**Kick-off: six-axis welding robot arm on a floor track**

Our customer rents welding stations to steel fabricators by the month. Units are moved, reinstalled by strangers, driven into things and sent back dirty. They want 300 a year. Works cost should stay under €60,000, without the welding equipment and the control cabinet, which is a separate project.

**Work**
- 8 kg at the flange, its centre up to 150 mm ahead and 120 mm off axis; reach to the wrist centre 2,013 mm, all round the base.
- Joint speeds, base to flange: 200, 175, 190, 430, 430 and 630 deg/s.
- A 6 m floor track with at least 4.2 m of free travel at 1.9 m/s.
- The wire tip returns to a taught point within 0.5 mm, also after a torch change.

**Must carry or fit**
- Flange to ISO 9409-1-50-7-M6. The arm's foot also fits depot stands: four M20 bolts on a 300 mm square.
- The customer's power source (350 × 620 × 880 mm, 80 kg), wire drum (540 mm across, 260 kg) and wire feeder (four M6 holes, 170 × 100 mm). Torch and seam sensor are theirs too.
- 400 V three-phase.

**Site and handling**
- Spatter, grinding dust, washdown: joints and wrist to IP65.
- Apart from the arm's sweep, everything stands in a strip 2.0 m wide.
- The running way comes apart into lengths of at most 1.4 m. The bare arm weighs at most 300 kg.
- A full-speed run into either end of the track must not damage the structure.
- Cables at the arm's foot get stepped on; whatever holds them there bears 600 N downward.

We have our own assembly hall, machining, gear cutting and sheet-metal work. Within a day's drive are foundries for iron, aluminium and bronze, forges, die casters, moulders, heat treaters, grinders, extruders, platers and the usual motor and reducer agents.

# The design

**1. What the seam and the rental yard ask**

Three cases size the machine: the arm stretched level with 8 kg, the loaded carriage reaching the track's end at 1.9 m/s, and a fabricator's fitter reinstalling it. I estimate 1.4 t moving: arm 255 kg, welding equipment about 350 kg, carriage, deck and riser 800 kg.

**2. The welding equipment rides along**

Leaving source and drum on the floor saves 340 kg, but then the torch's current lead, its cooling water and the wire must follow 4.7 m of travel. I put both on the deck. The energy chain then carries supplies, signals, gas and the work lead, and rolls behind the track. Feet to chain sleepers measure 1.79 m.

**3. A running way in pallet lengths**

- Five identical ductile-iron beams sit at 1,197 mm pitch, exactly 127 teeth of the module 3 rack. One pattern serves 1,500 castings a year. Rails and racks lie against milled ledges and lap the beam joints by 130 mm.
- Ball rails would need finer alignment at each reinstallation. Sixteen cam rollers on flat hardened rails suit dirt better. Four fixed ones carry the carriage; twelve have eccentrics.
- A 40 mm ball screw, 5.5 m long, would whirl near 160 rpm; at 40 mm lead it needs 2,850 rpm. Hence rack and pinion, with a cam to set the mesh.

**4. Stopping 1.4 t**

½ × 1,400 × 1.9² = 2.5 kJ. The drive, still pushing 6 kN over 100 mm, adds 0.6 kJ. A 3.7 kJ shock absorber at each end takes the 3.1 kJ, with an estimated 39 kN peak. Its stop block stands against a shoulder of the last beam, so the screws don't carry the thrust in shear.

**5. All the way round the base**

A fixed pin and block would stop the arm short of a full turn. Here the column's pin drags a loose steel dog 25° each way in a groove of the base, which allows ±185°. The dog's polyurethane buffers are renewed after a crash.

**6. Light beyond the shoulder**

Stretched level, A2 holds about (38 × 0.5 + 41 × 1.0 + 13 × 1.5 + 10 × 1.15 + 8 × 2.15) × 9.81 = 1,060 N m. The terms are link, elbow, forearm, feeder and payload, with estimated masses. Its drive is rated at 1,370 N m. Link and elbow in iron would add some 60 kg and about 460 N m, which is too much. They, the forearm and the wrist are A356 sand castings. Base and column don't load A2 and are ductile iron.

**7. Wrist motors behind the elbow**

Three 2.8 kg motors at the wrist would load A2 with 8.4 × 9.81 × 1.85 = 150 N m, against 66 N m behind the elbow, and sit in the spatter. At the elbow they drive three concentric shafts, and no motor cable enters the wrist. The price is long, thin shafts: the middle one has a steady bearing and the inner one a PTFE liner against whirling.

**8. Torque needed and given**

| Axis | Need | Drive |
|---|---|---|
| Track | 6 kN gives 1.4 t 4.3 m/s² | 11 × 10 × 0.9 / 0.048 = 2.06 kN rated, 6 kN peak; pinion 288 N m on a 330 N m gearbox |
| A1 | about 170 kg m², up to speed in 0.33 s at peak | 980 N m rated, 1,800 peak |
| A2 | 1,060 N m | 1,370 rated (11 × 156 × 0.8), 2,500 peak |
| A3 | about 180 N m | 600 rated, 1,000 peak |
| A4, A5 | 8 × 9.81 × 0.326 = 26 N m, plus the swing frame; A5's last 7 N m bear 9 kg of it at 0.08 m | 39 and 33 rated |
| A6 | 8 × 9.81 × 0.12 = 9.4 N m | 16 rated |

Cycloidal reducers, whose own bearings carry the joints, take A1 to A3. Strain wave units fit the slim wrist. All motors stay below their speed limits; A4 and A5 come closest, at up to 5,820 of 6,000 rpm.

**9. Teeth that aren't ground**

The cost aim decides the gears. Spur pairs are hobbed thin, case-hardened and tumbled, without flank grinding. Each A1 gear is 0.12 mm thin, so the pair has 0.24 mm of backlash. Behind the 36.75:1 reducer that is 0.24 / 83 / 36.75 × 2,546 = 0.20 mm at the wire tip with the arm stretched; 0.28 mm of radial error from quench and fits can make it 0.37 mm.

**10. Cables, hoses and the torch**

- Twelve motor leads run unbroken from the base's connector plate. At least 1.25 m lies loose below A1, so 185° twists it by under 150° a metre.
- Eight of them pass under a sheet hood on the column and climb through the link arm in a conduit. Current, gas and water run outside in a sleeve that can be replaced alone.
- The sleeve loops round the base on an S355 bar. With 600 N at its end the bar sees about 270 MPa, which S235 would not bear.
- The torch bracket has a dowel and a diamond pin in each milled seat, so a new torch returns to its place.

**Making**

- *Sand castings:* beams, cheeks, base, column, link arm, elbow, forearm, wrist body, swing frame, belt cover. Patterns suit 300 sets; dies would cost too much. Shapes get draft, 3 mm of stock and openings for cores.
- *Cut plate:* feet, carriage plate, deck, riser. Welded assemblies are milled afterwards, so cut edges need no accuracy.
- *Sawn bar and tube:* rails, racks, stops, wrist shafts, liner; ground only where something runs or seats.
- *Turned:* gears, tool flange, bearing carriers, cable tube.
- *Laser-cut:* motor plate, feeder tray, cable bar, boom, connector plate.
- *Moulded:* the dog's buffers.
- *Bought:* motors with brakes and resolvers, reducers, rollers, bearings, mitre gears, belt, shock absorbers, energy chain.

**Assembly and service**

1. Level the feet with jack screws and wedges, grout and anchor them; bolt on beams, then rails, racks and covers.
2. Run the carriage on, set the eccentrics, fit end stops and drive, set the mesh; add deck and riser.
3. Build column, A1 reducer and base as one turntable; bolt it to the riser and fit connector plate and harness.
4. Add the track motor, the A2 drive, the A1 motor with its pinion, the link arm, the elbow with its A3 drive, and the forearm.
5. Build the wrist on the bench, slide it in with its inner shafts and screw it on from outside through flutes in the forearm.
6. Fit wheels, motor plate and motors; lay the harness, fill the oil, set the zeros and mount the welding equipment.

For service the wrist comes off as a unit once the rear wheels are off.

**Check against the brief**

- Reach: 160 + 980 + √(860² + 150²) = 2,013 mm, and A1 turns ±185°. Met in front and along the track; missed towards drum and source, which stand higher than the shoulder at 1,120 mm. Before release the buyer has to say whether he needs full reach there; if so, the riser must grow until the arm clears both, and the carriage's tilting in an end crash be worked out again.
- Payload: met by static calculation on estimated masses; to be tested in motion.
- Joint and track speeds: met by motor speed and ratio; loaded cycles to be tested.
- Travel: met, 4.67 m on a 5.98 m bed.
- Return within 0.5 mm: not shown. A1's gears can take 0.37 mm and a torch change 0.3 mm, and the reducers and wrist gears add theirs. The whole sum must be drawn up before release, and A1's teeth ground if it fails; to be tested, also after a torch change.
- Flange (seven M6 on a 50 mm circle), foot pattern (four M20 on a 300 mm square), customer's equipment (feeder holes 170 × 100 mm, deck room for source and 540 mm drum), 400 V motors: met.
- IP65: to be tested. The base has an open drain slot, so the room under A1 misses it: the slot must get a drain valve that keeps out dust and jets, the foot's joint with the riser and the four milling holes in the riser's top must be sealed, and the circuit board still needs a protective varnish.
- Strip width: met, 1.79 m.
- Lengths: met for beams, rails and racks, 1,197 mm; missed by the chain's trough angles, 2,550 mm. Before release each must become two of 1,275 mm, with a wider middle sleeper under their joint.
- Arm mass: estimated 255 kg of 300 allowed; to be weighed.
- End crash: 3.1 of 3.7 kJ; to be tested. The shock absorbers can act 0.46 m off the moving mass's centre, which puts about 39 × 0.46 / 0.636 = 28 kN on a side roller; its bearing and stud have yet to be checked for that. At the left end the leading wipers run off the rails in a full stroke, so that stop must move 50 mm inward, which leaves 4.62 m of travel.
- Cable support, 600 N: the bar bears it by calculation; its bought clip, loaded 38 mm beside its screw, would bend: 600 × (38 − 6.5) / (20 × 3² / 6) = 630 MPa in its 20 × 3 mm band. Before release it must give way to a ring clamp that hangs the sleeve centrally under the bar; that is to be tested. The model still has this bought clip, the 2,550 mm trough angles, the open drain slot, the riser at its present height, and the left end stop and A3's stop in their present places.
- Cost: not costed; parts and hours must be priced against the €60,000 before release. Sand castings, one beam pattern and unground teeth serve it.

Still open: folding A3 back past −110° brings the boom into the column. The arm can also reach drum, source and deck. Only controller limits prevent both. A3's stop must be moved to act before −110°, and the cabinet's project must provide safety-rated work spaces for the rest. A4 and A6 have no hard stops.

design.py (build123d, millimetres) builds the pieces and their assembly, and ends with product, the parts list, where each made piece names the folder of its shop programs. Its other words: bodies: what moves as one, the first standing still; joins: how the copies of a body hold; joints: a tree, each at 0 in the pose drawn; stops: copies that meet at the end of a range; couples: gears, screws, belts and cables; followers: pushed along until they touch; cables: drawn only; order: each copy with the way it comes from, and how far; show: about six seconds of the product at work; stands: false if it is held, hung or bolted down; mounted: what a wall, door or bench holds; pushed: stays until it is moved on; yearly: how many are made in a year; spec: the ratings, loads, sizes and flows of such a product; drives: what moves each axis; tools: tool points with their payload. Part 1 of 7:

FILE: design.py
"""Six-axis arc-welding robot, 8 kg at 2013 mm, on a 6 m floor track."""

import math
from bisect import bisect
from dataclasses import dataclass, replace
from functools import cache
from types import SimpleNamespace as Sizes

from build123d import *


X, Y, Z = Vector(1, 0, 0), Vector(0, 1, 0), Vector(0, 0, 1)
UP = (Align.CENTER, Align.CENTER, Align.MIN)
CUT = Mode.SUBTRACT
PITCH = {3: 0.5, 4: 0.7, 5: 0.8, 6: 1, 8: 1.25, 10: 1.5, 12: 1.75, 16: 2, 20: 2.5}  # ISO 261
CLEAR = {3: 3.4, 4: 4.5, 5: 5.5, 6: 6.6, 8: 9, 10: 11, 12: 13.5, 16: 17.5, 20: 22}  # ISO 273
HEAD = {3: 5.5, 4: 7, 5: 8.5, 6: 10, 8: 13, 10: 16, 12: 18, 16: 24, 20: 30}  # ISO 4762 across; from M6 also ISO 4017 across flats
SOCKET = {3: 2.5, 4: 3, 5: 4, 6: 5, 8: 6, 10: 8, 12: 10, 16: 14, 20: 17}


def at(origin=(0, 0, 0), normal=Z, across=None):
    """The plane of a face, with its normal pointing out of the metal."""
    return Plane(origin, across or (X if abs(normal.X) < 1e-9 else Y if abs(normal.Y) < 1e-9 else Z), normal)


def polar(radius, angle):
    return radius * math.cos(math.radians(angle)), radius * math.sin(math.radians(angle))


def ring(circle, count, start=0):
    return [polar(circle / 2, start + 360 * k / count) for k in range(count)]


def grid(x_pitch, y_pitch, x_count=2, y_count=2):
    return [((i - (x_count - 1) / 2) * x_pitch, (k - (y_count - 1) / 2) * y_pitch) for k in range(y_count) for i in range(x_count)]


@dataclass(frozen=True)
class Screws:
    """A pattern of screws: the plane under their heads, their places on it, and how much they grip."""
    seat: Plane
    points: list
    size: int
    length: float
    grip: float
    kind: str = "ISO4762"

    @property
    def joint(self):
        return self.seat.offset(-self.grip)

    def on(self, plane):
        return replace(self, seat=Plane(plane.location * self.seat.location))

    def places(self, *frames):
        return [frame * self.seat.location * Pos(x, y) for frame in frames for x, y in self.points]


# ---------------------------------------------------------------- axes and pose
BASE_Z = 600  # base face above the floor
A2_OUT, A2_UP, LINK_LENGTH, ELBOW_UP, FOREARM, FLANGE_OUT = 160, 520, 980, 150, 860, 153
POSE = {"A1": -55, "A2": -94.5, "A3": 117, "A4": -49, "A5": 53, "A6": 80}  # as the controller counts
RANGE = {"A1": (-185, 185), "A2": (-185, 65), "A3": (-138, 175), "A4": (-350, 350), "A5": (-130, 130), "A6": (-350, 350)}
# RANGE is the bare arm's. The boom sweeps through the column once A3 folds back past -110, and the arm can reach drum, source and deck,
# so the controller's limits and work spaces keep it out of there

FLOOR = Location()
BASE = Pos(0, 0, BASE_Z)
COLUMN = BASE * Rot(0, 0, -90 - POSE["A1"])
LINK = COLUMN * Pos(A2_OUT, 0, A2_UP) * Rot(0, POSE["A2"] + 90, 0)
ARM = LINK * Pos(0, 0, LINK_LENGTH) * Rot(0, POSE["A3"] - 90, 0)
FORE = ARM * Pos(0, 0, ELBOW_UP)
WRIST = FORE * Pos(FOREARM, 0, 0) * Rot(POSE["A4"], 0, 0)
SWING = WRIST * Rot(0, POSE["A5"], 0)
TOOL = SWING * Pos(FLANGE_OUT, 0, 0) * Rot(POSE["A6"], 0, 0)

STOCK, DRAFT, FACING = 3, 1.5, 1.5  # machining stock and draft of the castings; what is milled off a plate after welding
EDGE_BREAK, BEAM_BREAK = 0.5, 1  # chamfers on the cut edges of pieces that are too large to tumble, and under the bed's beams
SLIP, TIGHT, SLIDE = 0.04, 0.008, 0.01  # off a pilot; each ball bearing has one ring pressed (k5 or N7) and one that slides (g5 or H7)
# Teeth are thinned by these shares of a module. A pair on fixed centres so bears 0.25 (wrist) or 0.33 (A1) of radial error, where quench and fits
# bring 0.22 and 0.28 at worst; behind the reducer that is under half a minute of arc. The track's mesh is set with a cam.
FIXED_MESH, SET_MESH = 0.06, 0.02
PINCH, MARK = 0.03, (4, 3)  # undersize of a reamer for a pressed pin; reamed seat for a pin of the mastering gauge

# ---------------------------------------------------------------- motors and reducers
LARGE = Sizes(square=130, length=216, flange=10, pilot=110, circle=145, screw=8, screw_length=22, shaft=22, reach=50, end=8, plug=26, kg=11.5,
              name="AC servomotor 130 mm 400 V 2.8 kW 11 N m, to 5000 rpm, splined, with 24 V brake, resolver and thermal protector")
MEDIUM = Sizes(square=110, length=185, flange=8, pilot=95, circle=115, screw=8, screw_length=22, shaft=19, reach=40, end=6, plug=24, kg=7,
               name="AC servomotor 110 mm 400 V 1.2 kW 5.7 N m, to 5000 rpm, splined, with 24 V brake, resolver and thermal protector")
SMALL = Sizes(square=70, length=165, flange=7, pilot=60, circle=75, screw=5, screw_length=16, shaft=14, reach=28, end=5, plug=18, kg=2.8,
              name="AC servomotor 70 mm 400 V 0.5 kW 1.2 N m, to 6000 rpm, splined, with 24 V brake, resolver and thermal protector")
SHOULDER, SPLINES, SPLINE_DEPTH = 5, 12, 1.2  # of every motor shaft; the track gearbox has the same splines

# seat at z = 0, pilot body below it, flange and output above
A1_GEAR = Sizes(od=252, flange=22, circle=230, count=16, screw=10, length=35, body=204, depth=22, out=50, output=176, out_circle=148, out_count=12, out_screw=12,
                out_length=40, out_grip=25, input=84, cranks=128, ratio=36.75, grams=(6400, 950, 40, 6300, 2900, 600, 650), name="hollow two-stage cycloidal reducer, size 100, 36.75 to 1, 980 N m")
A2_GEAR = Sizes(od=256, flange=20, circle=234, count=24, screw=8, length=30, body=212, depth=40, out=44, output=190, out_circle=168, out_count=24, out_screw=10,
                out_length=45, out_grip=30, input=32, cranks=104, ratio=156, grams=(6100, 1050, 45, 8100, 5100, 1400, 380), name="two-stage cycloidal reducer, size 160, 156 to 1, 1600 N m")
A3_GEAR = Sizes(od=206, flange=18, circle=188, count=24, screw=6, length=25, body=164, depth=34, out=42, output=140, out_circle=112, out_count=20, out_screw=8,
                out_length=35, out_grip=20, input=28, cranks=78, ratio=141, grams=(4100, 720, 35, 4000, 2100, 750, 250), name="two-stage cycloidal reducer, size 60, 141 to 1, 600 N m")
A4_GEAR = Sizes(od=118, flange=8, circle=106, count=20, screw=4, length=16, body=84, depth=22, out=45, output=70, out_circle=54, out_count=8, out_screw=6,
                out_length=25, out_grip=16, input=33, ratio=50, grams=(1220, 17, 330, 520), name="strain wave reducer, hollow unit 25, 50 to 1, 39 N m, crossed roller bearing, sealed, 3 mm keyway")
A5_GEAR = Sizes(od=90, flange=7, circle=81, count=12, screw=3, length=14, body=70, depth=20, out=15, output=58, out_circle=44, out_count=8, out_screw=5,
                out_length=20, out_grip=13, input=20, ratio=50, grams=(520, 14, 245, 190), name="strain wave reducer, shaft unit 20, 50 to 1, 33 N m, crossed roller bearing, sealed")
A6_GEAR = Sizes(od=78, flange=10, circle=68, count=8, screw=3, length=14, body=58, depth=22, out=17, output=52, out_circle=42, out_count=8, out_screw=4,
                out_length=16, out_grip=9, input=12, ratio=50, grams=(370, 13, 215, 120), name="strain wave reducer, shaft unit 17, 50 to 1, 16 N m, crossed roller bearing, sealed")
for unit, sunk in ((A1_GEAR, 0), (A2_GEAR, 6), (A3_GEAR, 5), (A4_GEAR, 0), (A5_GEAR, 0), (A6_GEAR, 3)):
    unit.case_screws = Screws(at((0, 0, unit.flange - sunk)), ring(unit.circle, unit.count, 180 / unit.count), unit.screw, unit.length, unit.flange - sunk)
    unit.out_screws = Screws(at((0, 0, unit.out + unit.out_grip)), ring(unit.out_circle, unit.out_count, 180 / unit.out_count), unit.out_screw, unit.out_length, unit.out_grip)
A1_GEAR.case_screws = replace(A1_GEAR.case_screws, points=A1_GEAR.case_screws.points[1:-1])  # the pinion takes the room of two
for motor in (LARGE, MEDIUM, SMALL):
    motor.screws = Screws(at((0, 0, -motor.flange), -Z), ring(motor.circle, 4, 45), motor.screw, motor.screw_length, motor.flange)

BEARINGS = {"677": (7, 11, 3), "687": (7, 14, 5), "6702": (15, 21, 4), "6802": (15, 24, 5), "6805": (25, 37, 7), "6806": (30, 42, 7), "6907": (35, 55, 10)}  # ISO 15
FLANGES = {"677": (12.2, 0.6), "6702": (22.5, 0.8)}  # of the flanged kinds, MF117 and F6702
CIRCLIPS, GROOVE_UNDER = {7: (6.7, 0.8), 15: (14.3, 1), 25: (23.9, 1.2)}, 0.04  # DIN 471: groove, thickness; the grooves are cut inside their minus tolerance
SEALS = {"Tube": (60, 80, 8), "A4 shaft": (25, 35, 7), "A5 shaft": (15, 21, 3), "A6 shaft": (7, 11, 2), "Cross shaft": (9, 13, 3), "Swing": (30, 37, 4)}  # shaft, bore, width
WASHERS = {5: (5.3, 15, 2), 8: (8.4, 23, 4), 12: (13, 35, 5), 16: (17, 30, 3), 20: (21, 37, 3)}  # DIN 7349; DIN 6340 for M8 and M12; then ISO 7089
KEYS = {7: (2, 8, 1.2), 15: (3, 10, 1.4), 25: (3, 10, 1.2)}  # DIN 6885 keys: width, length, depth in the shaft; the hubs on the thin tubes are ordered for the small one
CLINCH = Sizes(size=6, shank=8.7, sunk=0.9, d=11, high=4)  # self-clinching nut

# ---------------------------------------------------------------- track
RACK_MODULE, RACK_TEETH = 3, 127
RACK_PITCH = math.pi * RACK_MODULE
BEAM_LENGTH, BEAMS, BEAM_GAP, TRACK_Y, TRACK_END = RACK_TEETH * RACK_PITCH, 5, 4, 175, 2100
BEAM_HALF, BEAM_WALL, BEAM_DECK, SEAT_Z, FOOT_PLATE, FOOT_T = 350, 14, 262, 272, 25.4, 25
LUG_X, LUG_Y, LUG_TOP = 500, 405, 135
OVAL, OVAL_X, OVAL_Y, HOOK_D, HOOK_HOLES = (340, 280), 215, -55, 35, [(-370, 125), (370, 125)]
RAIL_BAR, RAIL_W, RAIL_H, GAUGE, RAIL_SHIFT = (76.2, 38.1), 75.3, 37.2, 380, 130  # GAUGE: to the rail's outer edge
RAIL_TOP = SEAT_Z + RAIL_H
RACK_BAR, RACK_W, RACK_H, RACK_Y, TRACK_TEETH = 31.75, 31.3, 31, 228, 32  # RACK_Y: pitch line
LEDGE_W, LEDGE_H = 12, 6  # rails and racks lie against milled ledges, and lap the joints of the beams
COVER_T, COVER_FRONT, COVER_BACK, COVER_LIP = 1.9, -24, 72, 22
BEAM_AT = [Pos(TRACK_END - BEAM_LENGTH * (k + 0.5), TRACK_Y) for k in range(BEAMS)]
RAIL_AT = [Pos(RAIL_SHIFT, -GAUGE, SEAT_Z), Pos(RAIL_SHIFT, GAUGE, SEAT_Z) * Rot(0, 0, 180)]
RACK_AT = Pos(RAIL_SHIFT, RACK_Y, SEAT_Z)
FOOT_AT = [Pos(TRACK_END - BEAM_LENGTH * k - 2 * (BEAM_LENGTH / 2 - LUG_X) * ((k == 0) - (k == BEAMS)), TRACK_Y) * Rot(0, 0, turn) * Pos(0, -LUG_Y) for k in range(BEAMS + 1) for turn in (0, 180)]
RAIL_SCREWS = Screws(at((0, 56, 25)), grid(BEAM_LENGTH / 10, 0, 10, 1), 12, 40, 25)
RACK_SCREWS = Screws(at((0, 17, 22)), RAIL_SCREWS.points, 8, 40, 22)
RACK_COVER_SCREWS = Screws(at((0, 17, RACK_H + COVER_T)), grid(0.4 * BEAM_LENGTH, 0, 3, 1), 5, 10, COVER_T)
BEAM_BOLTS = Screws(at((0, 0, LUG_TOP)), grid(2 * LUG_X, 2 * LUG_Y), 20, 130, LUG_TOP - FOOT_T, "ISO4017")
# 1.4 t at 1.9 m/s, with the drive still pushing, bring 3.1 kJ into an end stop. A shock absorber under each end of the carriage takes them
# over 100 mm with 39 kN, against a block that stands in a step of the last beam
STOP_X, STOP_Y, STOP_Z, STOP_BAR, STOP_HIGH = 468, -215, 268, 76.2, 86
STOP_SEATS = [at((side * STOP_X, STOP_Y, STOP_Z), Z, X * side) for side in (1, -1)]
STOP_AT = [beam * seat.location for beam, seat in zip((BEAM_AT[0], BEAM_AT[-1]), STOP_SEATS)]
STOP_SCREWS = Screws(at((0, 0, STOP_HIGH)), grid(40, 40), 16, 110, STOP_HIGH)
BUMPER = Sizes(thread=64, length=326, body=191, rod=22, button=48, z=328, nut=(76, 9.5), name="hydraulic shock absorber M64x2, 100 mm stroke, 3.7 kJ")
BUMPER_BRACKET = Sizes(wide=100, thick=38.1, below=44, back=200)
ANCHORS = [(-140, -92), (140, -92)]
JACK_SCREW = Screws(at((0, ANCHORS[0][1], 60)), [(0, 0)], 20, 60, 60 - FOOT_T, "ISO4017")  # each foot is jacked level, then grouted and anchored

CARRIAGE_HALF, CARRIAGE_UNDER, CARRIAGE_T, CHEEK_T, CHEEK_LOW = 490, 382.85, 38.1, 60, 205
CHEEK_TOP = CARRIAGE_UNDER + FACING
ROLLER_D, ROLLER_W, ROLLER_STUD, ROLLER_WALL = 52, 24, 20, 24
ROLLER_X = {"top": 415, "middle": 110, "side": 318, "under": 415}
COLLAR, COLLAR_LENGTH, THROW = 24, 18, 1  # the carriage stands on the top rollers at its corners; eccentrics set all others to the rail
CHEEK_AT = [Pos(0, TRACK_Y) * Rot(0, 0, turn) * Pos(0, -GAUGE - 2) for turn in (0, 180)]
ROLLER_SEATS = {kind: [at((s * ROLLER_X[kind], y, z), axis) for s in (-1, 1)]
                for kind, y, z, axis in (("top", 0, RAIL_TOP + ROLLER_D / 2, Y), ("middle", 0, RAIL_TOP + ROLLER_D / 2, Y),
                                         ("side", 2 - ROLLER_D / 2, RAIL_TOP - 5, -Z), ("under", 0, SEAT_Z - ROLLER_D / 2, Y))}
NUT_WELL = 42  # the rear side rollers are set from above, through deck and carriage plate
WELLS = [tuple((CHEEK_AT[1] * seat.location).position)[:2] for seat in ROLLER_SEATS["side"]]
WIPER, WIPER_FELT, WIPER_SEATS = (20, 26, 38), (10, 8), [at((side * 462, 0, RAIL_TOP)) for side in (-1, 1)]
WIPER_SCREWS = Screws(at((0, WIPER[1], 22), Y), grid(0, 16, 1, 2), 5, 35, WIPER[1])
ZERO_PIN, ZERO_AT = 8, (400, TRACK_Y + GAUGE - RAIL_SCREWS.seat.origin.Y)  # a gauge pin drops through the carriage into the rear rail at the track's zero
DECK_T, DECK_X, DECK_Y = 19.05, (-958, 958), (-245, 1120)
DECK_UNDER = CARRIAGE_UNDER + CARRIAGE_T
DECK_TOP = DECK_UNDER + DECK_T
CHEEK_SCREWS = Screws(at((0, -18, DECK_UNDER)), [(x, 0) for x in (-465, -220, 0, 220, 465)], 12, 60, DECK_UNDER - CHEEK_TOP, "ISO10642")
DECK_SCREWS = Screws(at((0, TRACK_Y, DECK_TOP)), [*grid(548, 456), *grid(708, 268), *grid(902, 0, 2, 1)], 16, 45, DECK_T, "ISO10642")
DRIVE_WAY, WAY_PLAY = (210, 3), 0.4  # the gearbox slides toward the rack in a milled way; its four screws then hold 16 kN by friction, against 6 kN of thrust
DRIVE_AT = at((150, TRACK_Y + RACK_Y - TRACK_TEETH * RACK_MODULE / 2, DECK_UNDER - DRIVE_WAY[1]), -Z, Y)  # track drive
DRIVE = Sizes(square=170, height=100, nose=90, reach=105, shaft=32, ratio=10, slot=(140, 108), name="planetary gearbox 130 mm, 10 to 1, 330 N m, splined shaft, slotted flange")
DRIVE_SCREWS = Screws(at((0, 0, -12), -Z), grid(140, 140), 10, 30, 12)
TRACK_MOTOR = DRIVE_AT.offset(-DRIVE.height)
PINION_FROM, PINION_WIDTH, PINION_HUB = DRIVE_AT.origin.Z - SEAT_Z - RACK_H + 1.5, 27, 19  # washer and bolt lie in a recess, 8 above the beam's deck
CAM_D, CAM_T, CAM_THROW = 31.75, 12, 1.5  # an eccentric disc behind the gearbox sets the backlash
CAM_AT = at(DRIVE_AT.origin - Y * (DRIVE.square + CAM_D) / 2)
CAM_SCREW = Screws(at((CAM_THROW, 0, CAM_T)), [(0, 0)], 10, 30, CAM_T)
FELT_TEETH, FELT_WIDTH, FELT_AXLE, FELT_DOWN = 17, 24, 12, CARRIAGE_UNDER - SEAT_Z - 4  # a felt pinion oils the track pinion, and that the rack
OILER_AT = at((DRIVE_AT.origin.X + RACK_MODULE * (TRACK_TEETH + FELT_TEETH) / 2, DRIVE_AT.origin.Y, CARRIAGE_UNDER))
OILER_SCREWS = Screws(at((70, 0, CARRIAGE_T)), grid(60, 0, 2, 1), 8, 50, CARRIAGE_T, "ISO10642")

RISER_TOP, RISER_FOOT, RISER_Y = (400, 424, 25.4), (500, 456, 19.05), 16
RISER_WALL, RISER_BOX = 12.7, (364, 392)
RISER_HOLES, CARRIAGE_HOLES = grid(200, 200), [(x, y + TRACK_Y) for x, y in grid(820, 560)]  # the plates are screwed down through these to be milled
RISER_UNDER = DECK_TOP - FACING
RISER_FLOOR = RISER_UNDER + RISER_FOOT[2] - FACING
RISER_HIGH = BASE_Z + FACING - RISER_TOP[2] - RISER_FLOOR
RISER_BOLTS = Screws(at((0, 0, RISER_FLOOR + WASHERS[16][2])), grid(444, 376), 16, 65, RISER_FLOOR + WASHERS[16][2] - DECK_UNDER, "ISO4017")

# ---------------------------------------------------------------- base and A1
BASE_R, BASE_HIGH, BASE_WALL, BASE_FLANGE, BASE_FLANGE_T = 182, 272, 13, 352, 25
BASE_BOLTS = Screws(at((0, 0, BASE_FLANGE_T + WASHERS[20][2])), grid(300, 300), 20, 50, BASE_FLANGE_T + WASHERS[20][2], "ISO4017")
BASE_PINS, BASE_DRAINS = [(-158, -112), (158, 112)], ring(240, 6, 30)
PANEL_AT, PANEL, PANEL_T, WINDOW, GASKET_T = at((0, 246, 96), Y), (196, 150), 4.76, (160, 116), 1  # connector box
PANEL_SCREWS = Screws(at((0, 0, GASKET_T + PANEL_T)), grid(89, 134, 3, 2), 5, 14, GASKET_T + PANEL_T)
MOTOR_SOCKET, DATA_SOCKETS = (-21, 32), [(58, 15), (58, 44)]
DATA_POLES = {"Data socket": 8, "Resolver socket": 12}  # supply and link, and the track's resolver: neither plug fits the other's socket
SOCKET_CUTOUT, SOCKET_HOLES, DATA_HOLES = (82, 35), grid(103, 32), [(-10, -10), (10, 10)]  # housing size 16B; M20 flange socket
SOCKET_SCREWS = Screws(at((*MOTOR_SOCKET, GASKET_T + PANEL_T + 4)), SOCKET_HOLES, 4, 8, 4)
DATA_SCREWS = Screws(at((0, 0, GASKET_T + PANEL_T + 3.5)), [(u + x, v + y) for u, v in DATA_SOCKETS for x, y in DATA_HOLES], 3, 8, 3.5)
EARTH_SCREW = Screws(at((40, 85, 2)), [(0, 0)], 8, 12, 2)  # on the bare face under the plate
BOARD, BOARD_T, BOARD_HOLES, BOARD_Y, STANDOFF = (140, 56), 1.6, grid(66, 48, 3, 2), -26, 8
BOARD_INLET, BOARD_PLUGS = (-65, -12, 90), [*((x, 23, 0) for x in (-56, -39, -22, 12, 29, 46)), (65, 5, 90)]  # pin 1 and turn: A1 to A6, track
BOARD_AT = at((0, BOARD_Y, GASKET_T - STANDOFF), -Z)
BOARD_SCREWS = Screws(BOARD_AT.offset(BOARD_T), BOARD_HOLES, 3, 6, BOARD_T)
TUBE_D, TUBE_BORE, TUBE_TOP = 60, 50, 342  # cable tube
# The harness has a power lead and a screened resolver lead for each axis, unbroken from the connector plate to the motor's plugs. One split grommet grips them
# in a yoke behind the plate, and one in the column above the tube. Between the two, 1.25 m and more lie loose in a coil, so A1 twists them by under 150 degrees a metre
LEAD_D = {"power": 10, "resolver": 6}
GROMMET_SPOTS = {"power": [(u, v - 6) for v, u in grid(12, 12, 2, 3)], "resolver": [(u, v + 14) for v, u in grid(8, 8, 2, 3)]}  # A1 to A6
GROMMET_LENGTH, GROMMET_AT = 16, at((0, 0, 360), -Z, Y)
YOKE_T, YOKE_POST = 12.7, 80
YOKE_AT = at((MOTOR_SOCKET[0], 7.5, GASKET_T - YOKE_POST), -Z)
YOKE_SCREWS = Screws(at((0, 0, YOKE_T)), grid(84, 0, 2, 1), 5, 20, YOKE_T)
RIM_SEAL = (344, 6)  # rebate for the lip seal between base and column
A1_MOTOR_ANGLE, A1_MODULE, A1_TEETH, A1_FACE = 122, 2, (22, 83), 18
A1_CENTRES = A1_MODULE * sum(A1_TEETH) / 2
COLUMN_UNDER, PEDESTAL_TOP, WHEEL_Z = 275, 430, 303
A1_SEAT = at((0, 0, COLUMN_UNDER), -Z, Vector(*polar(1, A1_MOTOR_ANGLE)))
A1_OUT = at((0, 0, COLUMN_UNDER), -Z)
A1_MOTOR = at((*polar(A1_CENTRES, A1_MOTOR_ANGLE), PEDESTAL_TOP), -Z, Vector(*polar(1, A1_MOTOR_ANGLE + 90)))
FLOOR_TOP = COLUMN_UNDER - A1_GEAR.out  # the base's inner floor
FLOOR_UNDER = FLOOR_TOP - A1_GEAR.out_grip
TUBE_SCREWS = Screws(at((0, 0, FLOOR_UNDER - 6), -Z), ring(74, 4, 45), 5, 16, 6)
WHEEL_SCREWS = Screws(at((0, 0, WHEEL_Z + A1_FACE)), ring(92, 6), 5, 22, A1_FACE - 4)
# A1's stop: a pin under the column passes over the buffers and drags a steel dog along a groove in the base. At 186 degrees each way the buffer on the
# dog's far end meets an iron abutment with its whole face. It takes the 1.15 kJ of the stretched arm and the rotor over 52 mm, with 58 kN at the end,
# and is renewed after a crash. The groove's floor and the column, 0.4 above the dog, keep it upright
DOG = Sizes(r=146, wide=35, tall=63.5, half=14, travel=25, wall=255, corner=3, cutter=6.35)
DOG_BUFFER = Sizes(wide=33, tall=43, angle=45, knob=16, inset=5)  # polyurethane rubber (AU) of 95 Shore A, shear modulus 15 MPa
DOG_LOW, GROOVE_END = COLUMN_UNDER - 0.4 - DOG.tall, DOG.travel + DOG.half + DOG_BUFFER.angle
STOP_PIN = Sizes(d=25, length=50, sunk=33)
A1_JOURNAL = 84  # the pinion's own bearing, this far below the motor's flange
DRAIN_R, DRAIN_D, DRAIN_TURN = 62, 8, 30  # A1's oil runs out through the reducer's output and the base's floor
DRAIN_AT = at((BASE_R - 4, 0, 213.5), X)

# ---------------------------------------------------------------- column and A2
DISC_R, DISC_TOP, DOME_R, DOME_TOP, GEAR_ROOM_TOP = 178, 298, 116, 345, 331
UPRIGHT_ROWS = [(285, 44, 168, -44, 62, 26), (320, 46, 190, -36, 76, 26), (370, 50, 218, -32, 82, 26), (430, 56, 250, -31, 78, 26), (500, 62, 258, -30, 60, 26)]  # z, x from, to, y from, to, corner
A2_SEAT, A2_OUT_SEAT = at((A2_OUT, -38, A2_UP), -Y), at((0, -38, 0), -Y)
A2_MOTOR = at((A2_OUT, 100, A2_UP), -Y, -Z)
LIFTING_LUG = at((A2_OUT + 30, 62, A2_UP + 90))
# A2's stop: a nose that is cast on the link arm carries a buffer on each side, and these meet two buttresses of the column 1 degree past the limits.
# A buffer takes the 0.96 kJ of the stretched arm, its rotor and its fall over 34 mm, with 73 kN at the end: 80 MPa in the nose's root
BUFFER = Sizes(d=50, length=83, plate=3, stud=10, reach=16, r=175, y=-67, nose=-16, turn=22, back=40)  # its axis touches the circle r at that turn from the nose
BUFFER_SEATS = [Plane(Rot(0, BUFFER.nose + side * BUFFER.turn, 0) * at((-side * BUFFER.back, BUFFER.y, BUFFER.r), X * side, Z).location) for side in (-1, 1)]
A2_LUGS = [Plane(Pos(A2_OUT, 0, A2_UP) * Rot(0, limit + 90 + side, 0) * seat.offset(BUFFER.length).location) for side, limit, seat in zip((-1, 1), RANGE["A2"], BUFFER_SEATS)]
A2_BUTTRESSES = [[(-27, 0), (32, 0), (32, 50), (-27, 40)], [(-27, 0), (27, 0), (40, 36), (30, 62), (-27, 40)]]  # outward from the buffer's axis, and back from the face
HOOD, HOOD_T, HOOD_LIP = (56, 100, 80), 1.9, 22  # sheet cover over the harness behind the column's dome
HOOD_SCREWS = Screws(at((15, 0, HOOD_T)), grid(0, 76, 1, 2), 5, 14, HOOD_T)
HOOD_AT, COLUMN_HOLDER = at((-157, -4, 302)), at((-104, -118, 304), Z, Y)
CONDUIT, HOLDER_HIGH, WRIST_LEADS = 40, 30, 28
HOLDER_SCREWS = Screws(at((0, 0, 6)), grid(68, 0, 2, 1), 6, 16, 6)

# ---------------------------------------------------------------- link arm
HUB_R = (112, 96)
LINK_ROWS = [(-112, 112, -84, -134, 5), (0, 112, -84, -172, 8), (100, 98, -92, -200, 18), (210, 78, -106, -207, 24), (340, 64, -116, -207, 20), (500, 58, -120, -205, 16),
             (650, 58, -120, -205, 14), (790, 68, -120, -205, 11), (872, 84, -117, -203, 8), (950, 95, -104, -164, 6), (980, 96, -102, -157, 5), (1076, 96, -102, -140, 5)]  # z, half width, inner y, outer y, facet
LINK_ROOM = [(60, 50, -119, -176, 12), (130, 68, -112, -193, 18), (210, 68, -116, -197, 20), (340, 54, -126, -197, 16), (500, 48, -130, -195, 12), (650, 48, -130, -195, 11),
             (790, 58, -130, -195, 10), (860, 58, -129, -194, 10), (925, 38, -127, -180, 10)]
POCKET_R, CORE_HOLES = (98, 82), (380, 640)
A3_SEAT, A3_OUT_SEAT, A3_MOTOR = at((0, -58, 0), -Y), at((0, -58, LINK_LENGTH), -Y), at((0, 76, 0), -Y)
GATE_FLAT = at((0, -82, 2 - HUB_R[0]), Y)  # the casting's gate is milled off under the lower hub
A3_STOP_R, A3_LUG = 142, 17
NOSE_HALF, NOSE_ROOT, NOSE_RIB = 28, -108, (44, -131)  # the rib behind A2's stop nose runs from wall to wall: its width and its crest
# A3's stop post stands on a flange with a spigot in the link arm, which takes the shear. Its bonded sleeve meets a cradle in each side of the lug
# 1 degree past the limits. The flange and the cradle's floor keep it from folding over, and it is renewed after a crash
A3_POST = Sizes(seat=at((0, -117, LINK_LENGTH - A3_STOP_R), Y), spigot=36, sunk=10, flange=74, collar=5, d=25, high=22, sleeve=80, boss=24)
A3_CRADLES = [polar(A3_STOP_R, limit + side - 180) for side, limit in zip((-1, 1), RANGE["A3"])]
CRADLE_FLOOR, CRADLE_HORN = at((0, A3_POST.seat.origin.Y + A3_POST.high + 3, 0), -Y), 96
POST_SCREW = Screws(at((0, 0, A3_POST.high)), [(0, 0)], 10, 45, A3_POST.high + A3_POST.sunk, "ISO10642")
CLIP_Z, CLIP_X, CLIP_Y = (143, 827), 19, -211
SLEEVE, BUNDLE = 50, 22
SLEEVE_CLIPS, BUNDLE_CLIPS = ([at((s * CLIP_X, CLIP_Y, z), -Y, X * s) for z in CLIP_Z] for s in (-1, 1))
CLIP_SCREW = Screws(at((0, 0, 3)), [(0, 0)], 8, 14, 3)

# ---------------------------------------------------------------- elbow housing and forearm
ARM_REAR, SEAM, SPIGOT_D, SPIGOT_LENGTH, TUBE_END = -85, 465, 96, 24, 703
# x, near side (y, half height), crown (y, half height), far side (y, half height), corner
ARM_ROWS = [(-88, -91, 39, -12, 86, 66, 86, 22), (-20, -91, 39, -12, 86, 66, 84, 24), (100, -81, 37, -9, 83, 65, 62, 32), (220, -71, 37, -4, 79, 65, 45, 38),
            (330, -66, 38, 0, 76, 66, 38, 40), (400, -63, 36.4, 0, 72.7, 63, 36.4, 40), (SEAM, -58, 33.5, 0, 67, 58, 33.5, 40), (SEAM + STOCK, -58, 33.5, 0, 67, 58, 33.5, 40)]
ARM_ROOM = [(-8, -80, 25, -10, 68, 55, 68, 20), (100, -70, 26, -8, 66, 54, 48, 26), (220, -60, 28, -4, 63, 54, 34, 32), (330, -50, 28, 0, 60, 55, 30, 34), (430, -46, 25, 0, 50, 46, 25, 34)]
MOTOR_PLATE_T, BULKHEAD = 12.7, -26
WRIST_MODULE, WRIST_FACE = 1.5, 12
# spur pairs at the elbow: teeth, the motor's place round the forearm axis, the wheel's rear face, its shaft
SPURS = {"A4": Sizes(teeth=(27, 43), angle=180, rear=-42, shaft=25, plugs=-Z), "A5": Sizes(teeth=(27, 43), angle=-60, rear=-61, shaft=15, plugs=Y),
         "A6": Sizes(teeth=(34, 36), angle=60, rear=-80, shaft=7, plugs=Y)}
SPUR_CENTRES, WHEEL_NOSE, WHEEL_KEY = WRIST_MODULE * sum(SPURS["A4"].teeth) / 2, 4, 9
REAR_BEARINGS = {"A4": "6805", "A5": "6702", "A6": "677"}
for spur in SPURS.values():
    spur.motor = at((ARM_REAR - MOTOR_PLATE_T, *polar(SPUR_CENTRES, spur.angle)), X, spur.plugs)
PLATE_SCREWS = Screws(at((ARM_REAR - MOTOR_PLATE_T, 0, 0), -X), [(-60, -45), (-60, 45), (-22, -66), (-22, 66), (55, 0)], 6, 25, MOTOR_PLATE_T)
PLATE_PINS = [(-40, -54), (-40, 54)]
SEAM_SCREW = Screws(at((0, 0, 56.8)), [(0, 0)], 5, 16, 56.8 - SPIGOT_D / 2, "ISO10642")
SEAM_SEATS = [at((SEAM + 10, 0, 0), Vector(0, *polar(1, 22.5 * (k + 0.5)))) for k in range(16)]
ARM_PAD, RATING_FLAT = at((227, -77, ELBOW_UP - 4), -Y), at((302, -59, ELBOW_UP - 14), -Y)
PAD_BOLT = Screws(ARM_PAD, [(-29, 0)], 8, 12, 0, "ISO4017")
TUBE_OUTLINE = [(SEAM - STOCK, 58), (500, 55.5), (550, 50.5), (600, 47), (645, 47), (668, 50), (688, 56.5), (TUBE_END + STOCK, 59)]  # x, radius
FLUTE_ROOT, FLUTE_W, FLUTE_START = 48, 11, 14  # the wrist is screwed on from outside, through flutes in the tube's flare
# concentric shafts: stock, wall, front and rear end behind the wrist centre, front key
SHAFTS = {"A4": Sizes(stock=25.4, wall=2.6, front=172, rear=FOREARM + 45, key=185, seat=202), "A5": Sizes(stock=15.875, wall=2.8, front=22.5, rear=FOREARM + 64, key=34, seat=117),
          "A6": Sizes(stock=7.938, wall=0, front=8.5, rear=FOREARM + 83, key=16.5, seat=29)}
# Against whirling, the middle tube carries a sealed ball bearing, pressed on against its collar, whose outer ring slides into the ground mouth of the outer
# tube. The inner rod runs dry in a PTFE liner, which lies between the middle tube's two seals with room to grow
COLLAR_D, STEADY, STEADY_Z = 15.8, "6702", 290
ROD_D, ROD_TAPER, LINER, LINER_SPARE = 7.75, 1.5, (8, 10), 3
# Each inner shaft is located at the wrist alone. At the elbow it slides in its bearing and wheel, and a wave spring in the wheel's back draws its mitre gear
# home, with 1 mm of give each way. The outer shaft is located at the elbow, and slides on its key in the reducer
END_SPRINGS = {"A5": Sizes(size=(15.4, 19), high=3, free=7, newtons=50, room=23), "A6": Sizes(size=(7.3, 9.6), high=2, free=4, newtons=18, room=14)}
END_FLOAT, BORE_LEAD = 1.5, 0.5
LAND_SPARE = 2  # the shafts are hardened under each seal, and so far past it on both sides
SHAFT_LINE = WRIST * at((0, 0, 0), -X, -Y).location

# ---------------------------------------------------------------- wrist
A4_BEHIND = 144
A4_SEAT, A4_OUT_SEAT = at((-A4_BEHIND, 0, 0), -X), at((FOREARM - A4_BEHIND, 0, 0), -X)
NECK_ROWS = [(-147, 59, 59), (-131, 59, 59), (-108, 47, 46), (-85, 42, 37), (-60, 41, 35), (-10, 41, 35)]  # x, half width, half height
DRUM_R, DRUM_Y = 51, (-77, 50)
A5_SEAT = at((0, -63, 0), -Y)
CARRIER_Z, CARRIER_PILOT = (42, 112, 117), 60  # nose, flange seat and rear face behind the wrist centre
CARRIER_SEAL, CARRIER_RING, SWING_SEAL, WAVE_RING = 50.5, 106, 38.5, -4  # floors of the seals and middles of the O-rings
CARRIER_SCREWS = Screws(at((0, 0, CARRIER_Z[2])), ring(71, 4, 45), 4, 12, 5)
LARGE_MITRE = Sizes(module=1.5, teeth=34, face=8, bore=15, front=25, back=42, hub=28, key=SHAFTS["A5"].key)
SMALL_MITRE = Sizes(module=1.25, teeth=22, face=5, bore=7, front=10.5, back=22.5, hub=17, key=SHAFTS["A6"].key)
FRAME_OUTLINE = [(-60, -106), (62, -106), (88, -93), (116, -42), (116, 30), (104, 60), (50, 60), (57, 36), (57, -12), (68, -36), (66, -62), (46, -75), (-60, -75)]
FRAME_HUB_R, FRAME_WAIST, FRAME_SIDE = 48, 27, -104
CROSS_X, BELT_ARM_Y, BELT_FLOOR, BELT_ARM_R, BELT_ROOM, COVER_TOP = 76.5, (52, 70), 58, (46, 36), 49, 94
CARTRIDGE = Sizes(nose=30, step=33, flange=46, front=SMALL_MITRE.back, top=BELT_FLOOR + 4, seal=31, ring=BELT_FLOOR - 3)
CROSS_SEATS = [at((0, 0, 0), Y), at((CROSS_X, 0, 0), Y)]
CARTRIDGE_SCREWS = Screws(at((0, 0, CARTRIDGE.top)), ring(39.5, 4, 45), 3, 10, 4)
PULLEY_TEETH, BELT_PITCH, BELT_WIDTH, PULLEY_Z = 24, 3, 9, (66, 78.5)
PULLEY_R, BELT_LAND, BELT_BACK = PULLEY_TEETH * BELT_PITCH / (2 * math.pi), 0.38, 0.8
# A toothed idler lifts one span of the belt by 16 degrees. Its slide goes 3 mm each way, which lengthens the belt's path by 1.8 or eases it by 1.4
BELT_TEETH, IDLER_TEETH, IDLER_UP, IDLER_TRAVEL, IDLER_T, IDLER_HIGH, IDLER_SLIDE = 76, 20, 12.7, 3, 4.76, 16, (28, 36)
IDLER_R, BELT_LENGTH = IDLER_TEETH * BELT_PITCH / (2 * math.pi), BELT_TEETH * BELT_PITCH
SLIDE_SCREWS = Screws(at((CROSS_X / 2, BELT_FLOOR + IDLER_T, -5), Y), grid(13, 0, 2, 1), 4, 10, IDLER_T)
IDLER_SEAT, IDLER_BAY = at((CROSS_X / 2, BELT_FLOOR + IDLER_T, IDLER_UP), Y), 31
IDLER_SCREW = Screws(IDLER_SEAT.offset(IDLER_HIGH), [(0, 0)], 5, 20, IDLER_HIGH)
COVER_SCREWS = Screws(at((0, BELT_ARM_Y[1] + GASKET_T + 8, 0), Y), [(-25, -25), (-25, 25), (38, -34.5), (38, 34.5), (CROSS_X + 21, -21), (CROSS_X + 21, 21)], 3, 16, GASKET_T + 8)
CAP_SCREW = Screws(at((0, 0, -FRAME_SIDE + A5_SEAT.origin.Y + 5)), [(0, 0)], 5, 40, 34, "ISO10642")
A5_PILOT = (24, 20)
A6_SEAT, A6_OUT_SEAT = at((122, 0, 0), X), at((122 - FLANGE_OUT, 0, 0), X)
FLANGE = Sizes(d=63, bore=31.5, circle=50, face=FLANGE_OUT - A6_SEAT.origin.X)  # ISO 9409-1-50-7-M6

# ---------------------------------------------------------------- welding equipment
ADAPTER_T, BRACKET_T, TORCH_UP, TORCH_TIP = 16, 31.75, 128, 380
NECK_D, NECK_FROM, NECK_ANGLE, NECK_BEND, NOZZLE = 24, 192, 45, 60, 82
ADAPTER_SCREWS = Screws(at((0, 0, FLANGE.face + 9)), ring(FLANGE.circle, 4, 45), 6, 16, 9)
# Both seats of the bracket are milled, and each has a dowel and a diamond pin, so that a new torch comes back to the tool point within 0.3. A third diamond pin
# clocks the adapter round its spigot. Their lands lie across the line to the round fit, so that distance may be 0.08 off
FLANGE_PIN, FLANGE_PIN_OUT, DIAMOND_LAND, DIAMOND_UNDER = (6, 14), 6, 1, 0.03
BRACKET_TOP, BRACKET_STOCK, TORCH_PIN, ADAPTER_PINS, MOUNT_PINS = 94, 2.5, (4, 12), grid(0, 40, 1, 2), [(0, 0), (38, 0)]
BRACKET_OUTLINE = [(ADAPTER_T - BRACKET_STOCK, -26), (30, -26), (30, 52), (44, 62), (84, 58), (112, 70), (112, BRACKET_TOP + BRACKET_STOCK), (24, BRACKET_TOP + BRACKET_STOCK),
                   (2, 76), (2, 48), (ADAPTER_T - BRACKET_STOCK, 38)]
BRACKET_SCREWS = Screws(at((30, 0, 0), X), grid(0, 22, 1, 2), 6, 25, 30 - ADAPTER_T)
TORCH_SCREWS = Screws(at((68, 0, 70), -Z), grid(24, 0, 2, 1), 6, 35, BRACKET_TOP - 70)
CLAMP_X, CLAMP_T = 204, 19.05
SENSOR_OUTLINE, SENSOR_T = [(174, 231), (207, 277), (286, 261), (333, 195), (284, 130)], 48
SENSOR_SCREWS = Screws(at((CLAMP_X - 10, 0, TORCH_UP + 42), -X), grid(20, 0, 2, 1), 5, 20, 10)
CLAMP_SCREW = Screws(at((CLAMP_X + CLAMP_T / 2, -14, TORCH_UP - 21), -Y), [(0, 0)], 5, 25, 15)
TRAY_X, TRAY_HALF, TRAY_TOP, TRAY_T, TRAY_LIP = (-70, 410), 66, 285, 3.04, 34
TRAY_BLOCKS = {"rear": (20, 44.45), "front": (375, 57.15)}  # x, height
TRAY_SCREWS = {end: Screws(at((x, 8 * (end == "rear"), TRAY_TOP)), grid(0, 40, 1, 2), 8, length, high + TRAY_T) for (end, (x, high)), length in zip(TRAY_BLOCKS.items(), (60, 80))}
FEEDER_X, FEEDER_FOOT, WIRE_Y, WIRE_Z = (56, 268), 12, -20, 380
FEEDER_SCREWS = Screws(at((sum(FEEDER_X) / 2, 0, TRAY_TOP + FEEDER_FOOT)), grid(170, 100), 6, 20, FEEDER_FOOT)
BOOM_LINE, BOOM_T, BOOM_W = [(348, 268), (550, 742), (748, 833)], 7.94, 20
BOOM_SCREWS = Screws(at((330, TRAY_HALF + BOOM_T, TRAY_TOP - 22), Y), grid(60, 0, 2, 1), 6, 16, BOOM_T)
BAR_T, BAR_END = 12.7, (-400, -196)
BAR_SCREWS = Screws(at((0, 0, DISC_TOP + 2 + BAR_T)), [(50, -158), (0, -162)], 8, 22, BAR_T)
BAR_CLIP, BAR_TOP_CLIP = at((*BAR_END, DISC_TOP + 2), -Z, -Y), at((-220, -192, DISC_TOP + 2 + BAR_T), Z, -Y)
SOURCE, SOURCE_AT = (350, 620, 880), Pos(780, 245, DECK_TOP)
DRUM, DRUM_AT = Sizes(r=268, high=770, hood=1060, chime=31.75), Pos(-530, 735, DECK_TOP)
SUPPLY, SUPPLY_AT = (135, 110, 340), Pos(-190, 1055, DECK_TOP)
SLEEVE_ANCHOR, BUNDLE_ANCHOR = at((440, 602, DECK_TOP), Z, Y), at((-214, 820, DECK_TOP))  # clips that keep the pull of the slack loops off the plugs
SUPPLY_INLETS = (110, 160)  # mains and data link
SOURCE_BOLTS = Screws(at((0, 335, -DECK_T), -Z), grid(280, 480), 10, 35, DECK_T, "ISO4017")  # from under the deck
SUPPLY_BOLTS = Screws(at((0, 0, -DECK_T), -Z), grid(100, 76), 6, 30, DECK_T, "ISO4017")
CLEAT, CLEAT_T, CLEAT_LENGTH = 38.1, 6.35, 60  # three claws clamp the drum's lower chime to the deck
CLEAT_AT = [DRUM_AT * Rot(0, 0, 95 + 120 * k) * Pos(DRUM.r - 3.5 + CLEAT, 0, CLEAT) * Rot(0, 180, 0) for k in range(3)]
CLEAT_SCREWS = Screws(at((24, 0, 0), -Z), grid(0, 34, 1, 2), 8, 55, CLEAT)

# ---------------------------------------------------------------- energy chain behind the track
LEADS = {"sensor mains": 8, "sensor link": 8, "data": 10, "motors": 24, "earth": 7, "track motor": 12, "work": 20, "gas": 12, "weld bus": 9, "safety": 8, "source mains": 24}
LEAD_GAP, LOOP_SPARE = 5, 480
CHAIN = Sizes(inside=200, band=20, high=64, pitch=80, start=30, name="energy chain, 200 x 48 inside, R220, 3.5 m, with separators and two end brackets")
CHAIN_BANDS, CHAIN_END = grid(0, CHAIN.inside + CHAIN.band, 1, 2), CHAIN.start + 2 * CHAIN.pitch
LEAD_CLAMP = (40, sum(LEADS.values()) + LEAD_GAP * (len(LEADS) - 1) + 44, CHAIN.high)
LANES = {name: sum(list(LEADS.values())[:k]) + k * LEAD_GAP + d / 2 + 22 - LEAD_CLAMP[1] / 2 for k, (name, d) in enumerate(LEADS.items())}
LEAD_PLATE, LEAD_PLATE_AT, LEAD_PLATE_T, CHAIN_Y = (145, 320), (-37.5, -30), 25.4, DECK_Y[1] + 140
LEAD_ENDS = {"bed": Pos(TRACK_END - BEAMS * BEAM_LENGTH / 2, CHAIN_Y), "carriage": Pos(0, CHAIN_Y, DECK_TOP)}
LEAD_SCREWS = Screws(at((0, 0, LEAD_PLATE_T + LEAD_CLAMP[2])), grid(0, LEAD_CLAMP[1] - 22, 1, 2), 8, 80, LEAD_CLAMP[2])
LEAD_PLATE_SCREWS = Screws(at((LEAD_PLATE_AT[0], -168, LEAD_PLATE_T)), grid(100, 0, 2, 1), 10, 40, LEAD_PLATE_T)
CHAIN_SCREWS = replace(LEAD_SCREWS, points=[(x, y) for x in (-45, -80) for _, y in CHAIN_BANDS])
TROUGH, SLEEPER = Sizes(leg=50.8, wall=6.35, length=2550, half=130), (50.8, 340, LEAD_PLATE_T)  # two angles, let into three sleepers, guide the lower run
TROUGH_AT = LEAD_ENDS["bed"] * Pos(-115 - TROUGH.length / 2, 0)
TROUGH_SIDES = [Rot(0, 0, turn) * Pos(-TROUGH.half, 0, SLEEPER[2] - TROUGH.wall) for turn in (90, -90)]
TROUGH_SCREWS = Screws(at((36, 0, TROUGH.wall)), grid(0, 1150, 1, 3), 8, 20, TROUGH.wall, "ISO10642")
SLEEPER_AT, SLEEPER_ANCHORS = [TROUGH_AT * Pos(y, 0) for _, y in TROUGH_SCREWS.points], grid(0, 304, 1, 2)

# plugs through which the oil is filled, checked and drained: where each enters its casting, and the wall there
COLUMN_PLUGS = [(at((-20, -72, DOME_TOP)), 17), (at((A2_OUT, 20, A2_UP + 130)), 40), (at((A2_OUT + 130, 20, A2_UP), X), 40), (at((A2_OUT, 92, A2_UP - 92), Y), 40)]

ARM_PLUGS = [(at((0, -4, -104), -Z), 22), (at((-104, -4, 0), -X), 22), (at((-50, 26, ELBOW_UP + 85)), 14), (at((-72, 65.5, 98), Y), 17)]
WRIST_PLUGS = [(at((0, -15, side * (DRUM_R - 0.5)), Z * side), 14) for side in (-1, 1)]
SWING_PLUGS = [(at((90, 0, side * 33), Z * side), 20) for side in (-1, 1)]
PLUG_LENGTH = {8: 8, 10: 8, 16: 10}  # DIN 906


# ================================================================ features
# Each one works on the part being built; machined ones are noted in FEATURES, from which the programs are written.
FEATURES = []


def note(kind, plane=Plane.XY, **sizes):
    FEATURES.append(Sizes(kind=kind, plane=plane, **sizes))


def spun(points):
    """The solid that an outline of (diameter, z) sweeps about Z."""
    corners = [(d / 2, 0, z) for k, (d, z) in enumerate(points) if (d, z) != points[k - 1]]
    return Solid.revolve(Face(Wire.make_polygon(corners)), 360, Axis.Z)


def lathe(plane, points, mode=Mode.ADD):
    add(plane.location * spun(points), mode=mode)


def rod(plane, d, z0, z1, mode=Mode.ADD, points=((0, 0),)):
    add([plane.location * Pos(x, y, min(z0, z1)) * Solid.make_cylinder(d / 2, abs(z1 - z0)) for x, y in points], mode=mode)


def slab(plane, length, width, z0, z1, corner=0, taper=0, mode=Mode.ADD, points=((0, 0),)):
    outline = Face.make_rect(length, width)
    if corner:
        outline = outline.fillet_2d(corner, outline.vertices())
    solid = Solid.extrude_taper(outline, Z * (z1 - z0), taper) if taper else Solid.extrude(outline, Z * (z1 - z0))
    add([plane.location * Pos(x, y, z0) * solid for x, y in points], mode=mode)


def faced(plane, d, inner=0, high=STOCK + 1):
    """A round face, cleared to that height above it."""
    note("round", plane.offset(high), d=d, depth=high, core=inner, lead=0, fit=False)
    rod(plane, d, 0, high, CUT)


def bored(plane, d, depth, core=0, lead=0.5, fit=True):
    """A bore with a flat floor and a lead-in, opened from the cored diameter."""
    note("round", plane, d=d, depth=depth, core=core, lead=lead, fit=fit)
    lathe(plane, [(0, 0), (d + 2 * lead, 0), (d, -lead), (d, -depth), (0, -depth)], CUT)


def spigot(plane, d, high, outer, lead=1):
    note("spigot", plane, d=d, depth=high, outer=outer, lead=lead)
    lathe(plane, [(d - 2 * lead, 0), (outer, 0), (outer, -high), (d, -high), (d, -lead)], CUT)


def skimmed(plane, length, width, high=STOCK + 1):
    """A pad that is milled flat right across."""
    note("skim", plane.offset(high), length=length, width=width, depth=high)
    slab(plane, length, width, 0, high, mode=CUT)


def pocket(plane, length, width, depth, corner=None):
    """A pocket; without a corner radius, a slot with round ends."""
    note("pocket", plane, length=length, width=width, depth=depth, corner=corner or width / 2)
    with BuildSketch(plane) as outline:
        RectangleRounded(length, width, corner) if corner else SlotOverall(length, width)
    extrude(outline.sketch, -depth, mode=CUT)


def holes(plane, points, outline, **sizes):
    note("hole", plane, points=points, **sizes)
    add([plane.location * Pos(x, y) * spun(outline) for x, y in points], mode=CUT)


def drill_end(d, depth):
    return [(d, -depth), (0, -depth - 0.3 * d)]


def drilled(plane, points, d, depth, above=0):
    holes(plane, points, [(0, above), (d, above), *drill_end(d, depth)], how="drill", d=d, depth=depth, above=above)


def reamed(plane, points, d, depth, above=0, beyond=1):
    holes(plane, points, [(0, above), (d, above), (d, -depth), (d - 0.2 - 0.3 * (d > 13), -depth), *drill_end(d - 0.2 - 0.3 * (d > 13), depth + beyond)],
          how="ream", d=d, depth=depth, above=above, beyond=beyond)


def tapped(plane, points, size, depth, above=0, pitch=None, deep=None):
    pitch = pitch or PITCH[size]
    core, deep = round(size - pitch + 0.01, 1), deep or depth + 2 * pitch
    holes(plane, points, [(0, above), (size, above), (size, -depth), (core, -depth), *drill_end(core, deep)], how="tap", d=core, size=size, pitch=pitch, thread=depth, depth=deep, above=above)


def spotfaced(plane, points, d, high):
    holes(plane.offset(high), points, [(0, 0), (d, 0), (d, -high), (0, -high)], how="flat", d=d, depth=high, above=0)


def cleared(screws, sunk=0, above=0):
    """Clearance holes for a screw pattern, counterbored or countersunk for the heads."""
    d, depth = CLEAR[screws.size], screws.grip + 0.5
    if screws.kind == "ISO10642":
        rim = sunk_head(screws.size) + 2 * above
        holes(screws.seat, screws.points, [(0, above), (rim, above), (d, above + (d - rim) / 2), *drill_end(d, depth)], how="sink", d=d, depth=depth, rim=rim, above=above)
        return
    drilled(screws.seat, screws.points, d, depth, sunk + above)
    if sunk:
        spotfaced(screws.seat, screws.points, HEAD[screws.size] + (1 if screws.size < 8 else 2), sunk)


def threaded(screws, through=0, above=0):
    """The tapped holes of a screw pattern: blind, or through a wall that thick."""
    tapped(screws.joint, screws.points, screws.size, (through or screws.length - screws.grip) + 2.2 * PITCH[screws.size], above)


def sunk_head(size):
    return 2.24 * size if size < 16 else 2.1 * size  # ISO 10642


def broken(points, edge, side):
    """An outline of (diameter, z) with its square outside corners chamfered; side 1 for a shaft, -1 for a bore."""
    chain, out = [(points[0][0] - side * 99, points[0][1]), *points, (points[-1][0] - side * 99, points[-1][1])], []
    for (d0, z0), (d, z), (d1, z1) in zip(chain, chain[1:], chain[2:]):
        if z0 == z and d1 == d and side * (d - d0) > 4 * edge:
            out += [(d - 2 * side * edge, z), (d, z + edge)]
        elif z1 == z and d0 == d and side * (d - d1) > 4 * edge:
            out += [(d, z - edge), (d - 2 * side * edge, z)]
        else:
            out.append((d, z))
    return out


def steps(start, *rest):
    """An outline from a first z and then (diameter, z where it ends) for each step."""
    return [point for (d, z), before in zip(rest, (start, *(z for _, z in rest))) for point in ((d, before), (d, z))]


def turned(outer, inner=None, edge=0.5):
    outer, inner = broken(outer, edge, 1), inner and broken(inner, min(edge, 0.3), -1)
    note("turn", outer=outer, inner=inner)
    lathe(Plane.XY, outer + (inner or [(0, outer[0][1]), (0, outer[-1][1])])[::-1])


def grooved(shaft, z, way):
    """A circlip groove that starts at z and lies that way from it."""
    d, width = CIRCLIPS[shaft][0] - GROOVE_UNDER, CIRCLIPS[shaft][1] + 0.1
    z0 = min(z, z + way * width)
    note("groove", d=d, z0=z0, z1=z0 + width, shaft=shaft)
    lathe(Plane.XY, [(d, z0), (shaft + 2, z0), (shaft + 2, z0 + width), (d, z0 + width)], CUT)


def ring_groove(pilot, z):
    """The groove of a 1.5 mm O-ring in a pilot."""
    note("groove", d=pilot - 2.4, z0=z - 1, z1=z + 1, shaft=pilot)
    sleeve(pilot - 2.4, pilot + 2, z - 1, z + 1, CUT)


def housing_for(code, fit=-TIGHT):
    """Bore and depth of a bearing's seat."""
    return BEARINGS[code][1] + fit, BEARINGS[code][2]


def keyseat(shaft, z):
    width, length, depth = KEYS[shaft]
    pocket(at((shaft / 2 + 0.5, 0, z), X, Z), length, width, depth + 0.5)


def key_top(shaft):
    return shaft / 2 - KEYS[shaft][2] + KEYS[shaft][0]


def keyway(shaft, z0, z1):
    width, top = KEYS[shaft][0] + 0.02, key_top(shaft) + 0.15
    note("broach", z0=z0, z1=z1, section={"type": "keyway", "w": width, "to": top})
    slab(at((top / 2, 0, 0)), top, width, z0, z1, mode=CUT)


def spline_outline(d, play=0):
    flank = [(d / 2 - SPLINE_DEPTH, -10), (d / 2, -4), (d / 2, 4), (d / 2 - SPLINE_DEPTH, 10)]  # straight flanks
    return [polar(r + play, a + 360 * k / SPLINES) for k in range(SPLINES) for r, a in flank]


def splined(d, z0, z1, mode=CUT):
    outline = spline_outline(d, 0.03 * (mode == CUT))
    note("broach", z0=z0, z1=z1, section={"type": "polygon", "outline": [[round(v, 3) for v in p] for p in outline]})
    add(Solid.extrude(Face(Wire.make_polygon([(x, y, z0) for x, y in outline])), Z * (z1 - z0)), mode=mode)


def flank(module, teeth, backlash):
    """Radius and half angle of an involute tooth at 20 degrees, from root to tip."""
    pitch, involute = module * teeth / 2, lambda a: math.tan(a) - a
    base, root, tip = pitch * math.cos(math.radians(20)), pitch - 1.25 * module, pitch + module
    half = (math.pi * module / 2 - backlash) / (2 * pitch) + involute(math.radians(20))
    return [(r, math.degrees(half - involute(math.acos(min(base / r, 1))))) for r in (root + (tip - root) * k / 5 for k in range(6))]


def hobbed(module, teeth, z0, z1, thinning=FIXED_MESH):
    """Cuts the gaps of a spur gear, leaving a tooth on +X."""
    backlash = thinning * module
    note("hob", module=module, teeth=teeth, z0=z0, z1=z1, backlash=backlash)
    left, right = ([Vector(*polar(r, s * (180 / teeth - a)), z0) for r, a in flank(module, teeth, backlash)] for s in (1, -1))
    mouth = Wire.make_polygon([left[-1], left[-1] + X, right[-1] + X, right[-1]], close=False)
    gap = Solid.extrude(Face(Wire([Edge.make_spline(left), *mouth.edges(), Edge.make_spline(right), Edge.make_line(right[0], left[0])])), Z * (z1 - z0))
    add([Rot(0, 0, 360 * (k + 0.5) / teeth) * gap for k in range(teeth)], mode=CUT)


def plate(sketch, plane, thickness):
    """A flat blank from a sketch on XY, laid on that plane."""
    note("blank", plane, outline=sketch.face(), thickness=thickness)
    add(plane.location * Solid.extrude(sketch.face(), Z * thickness))
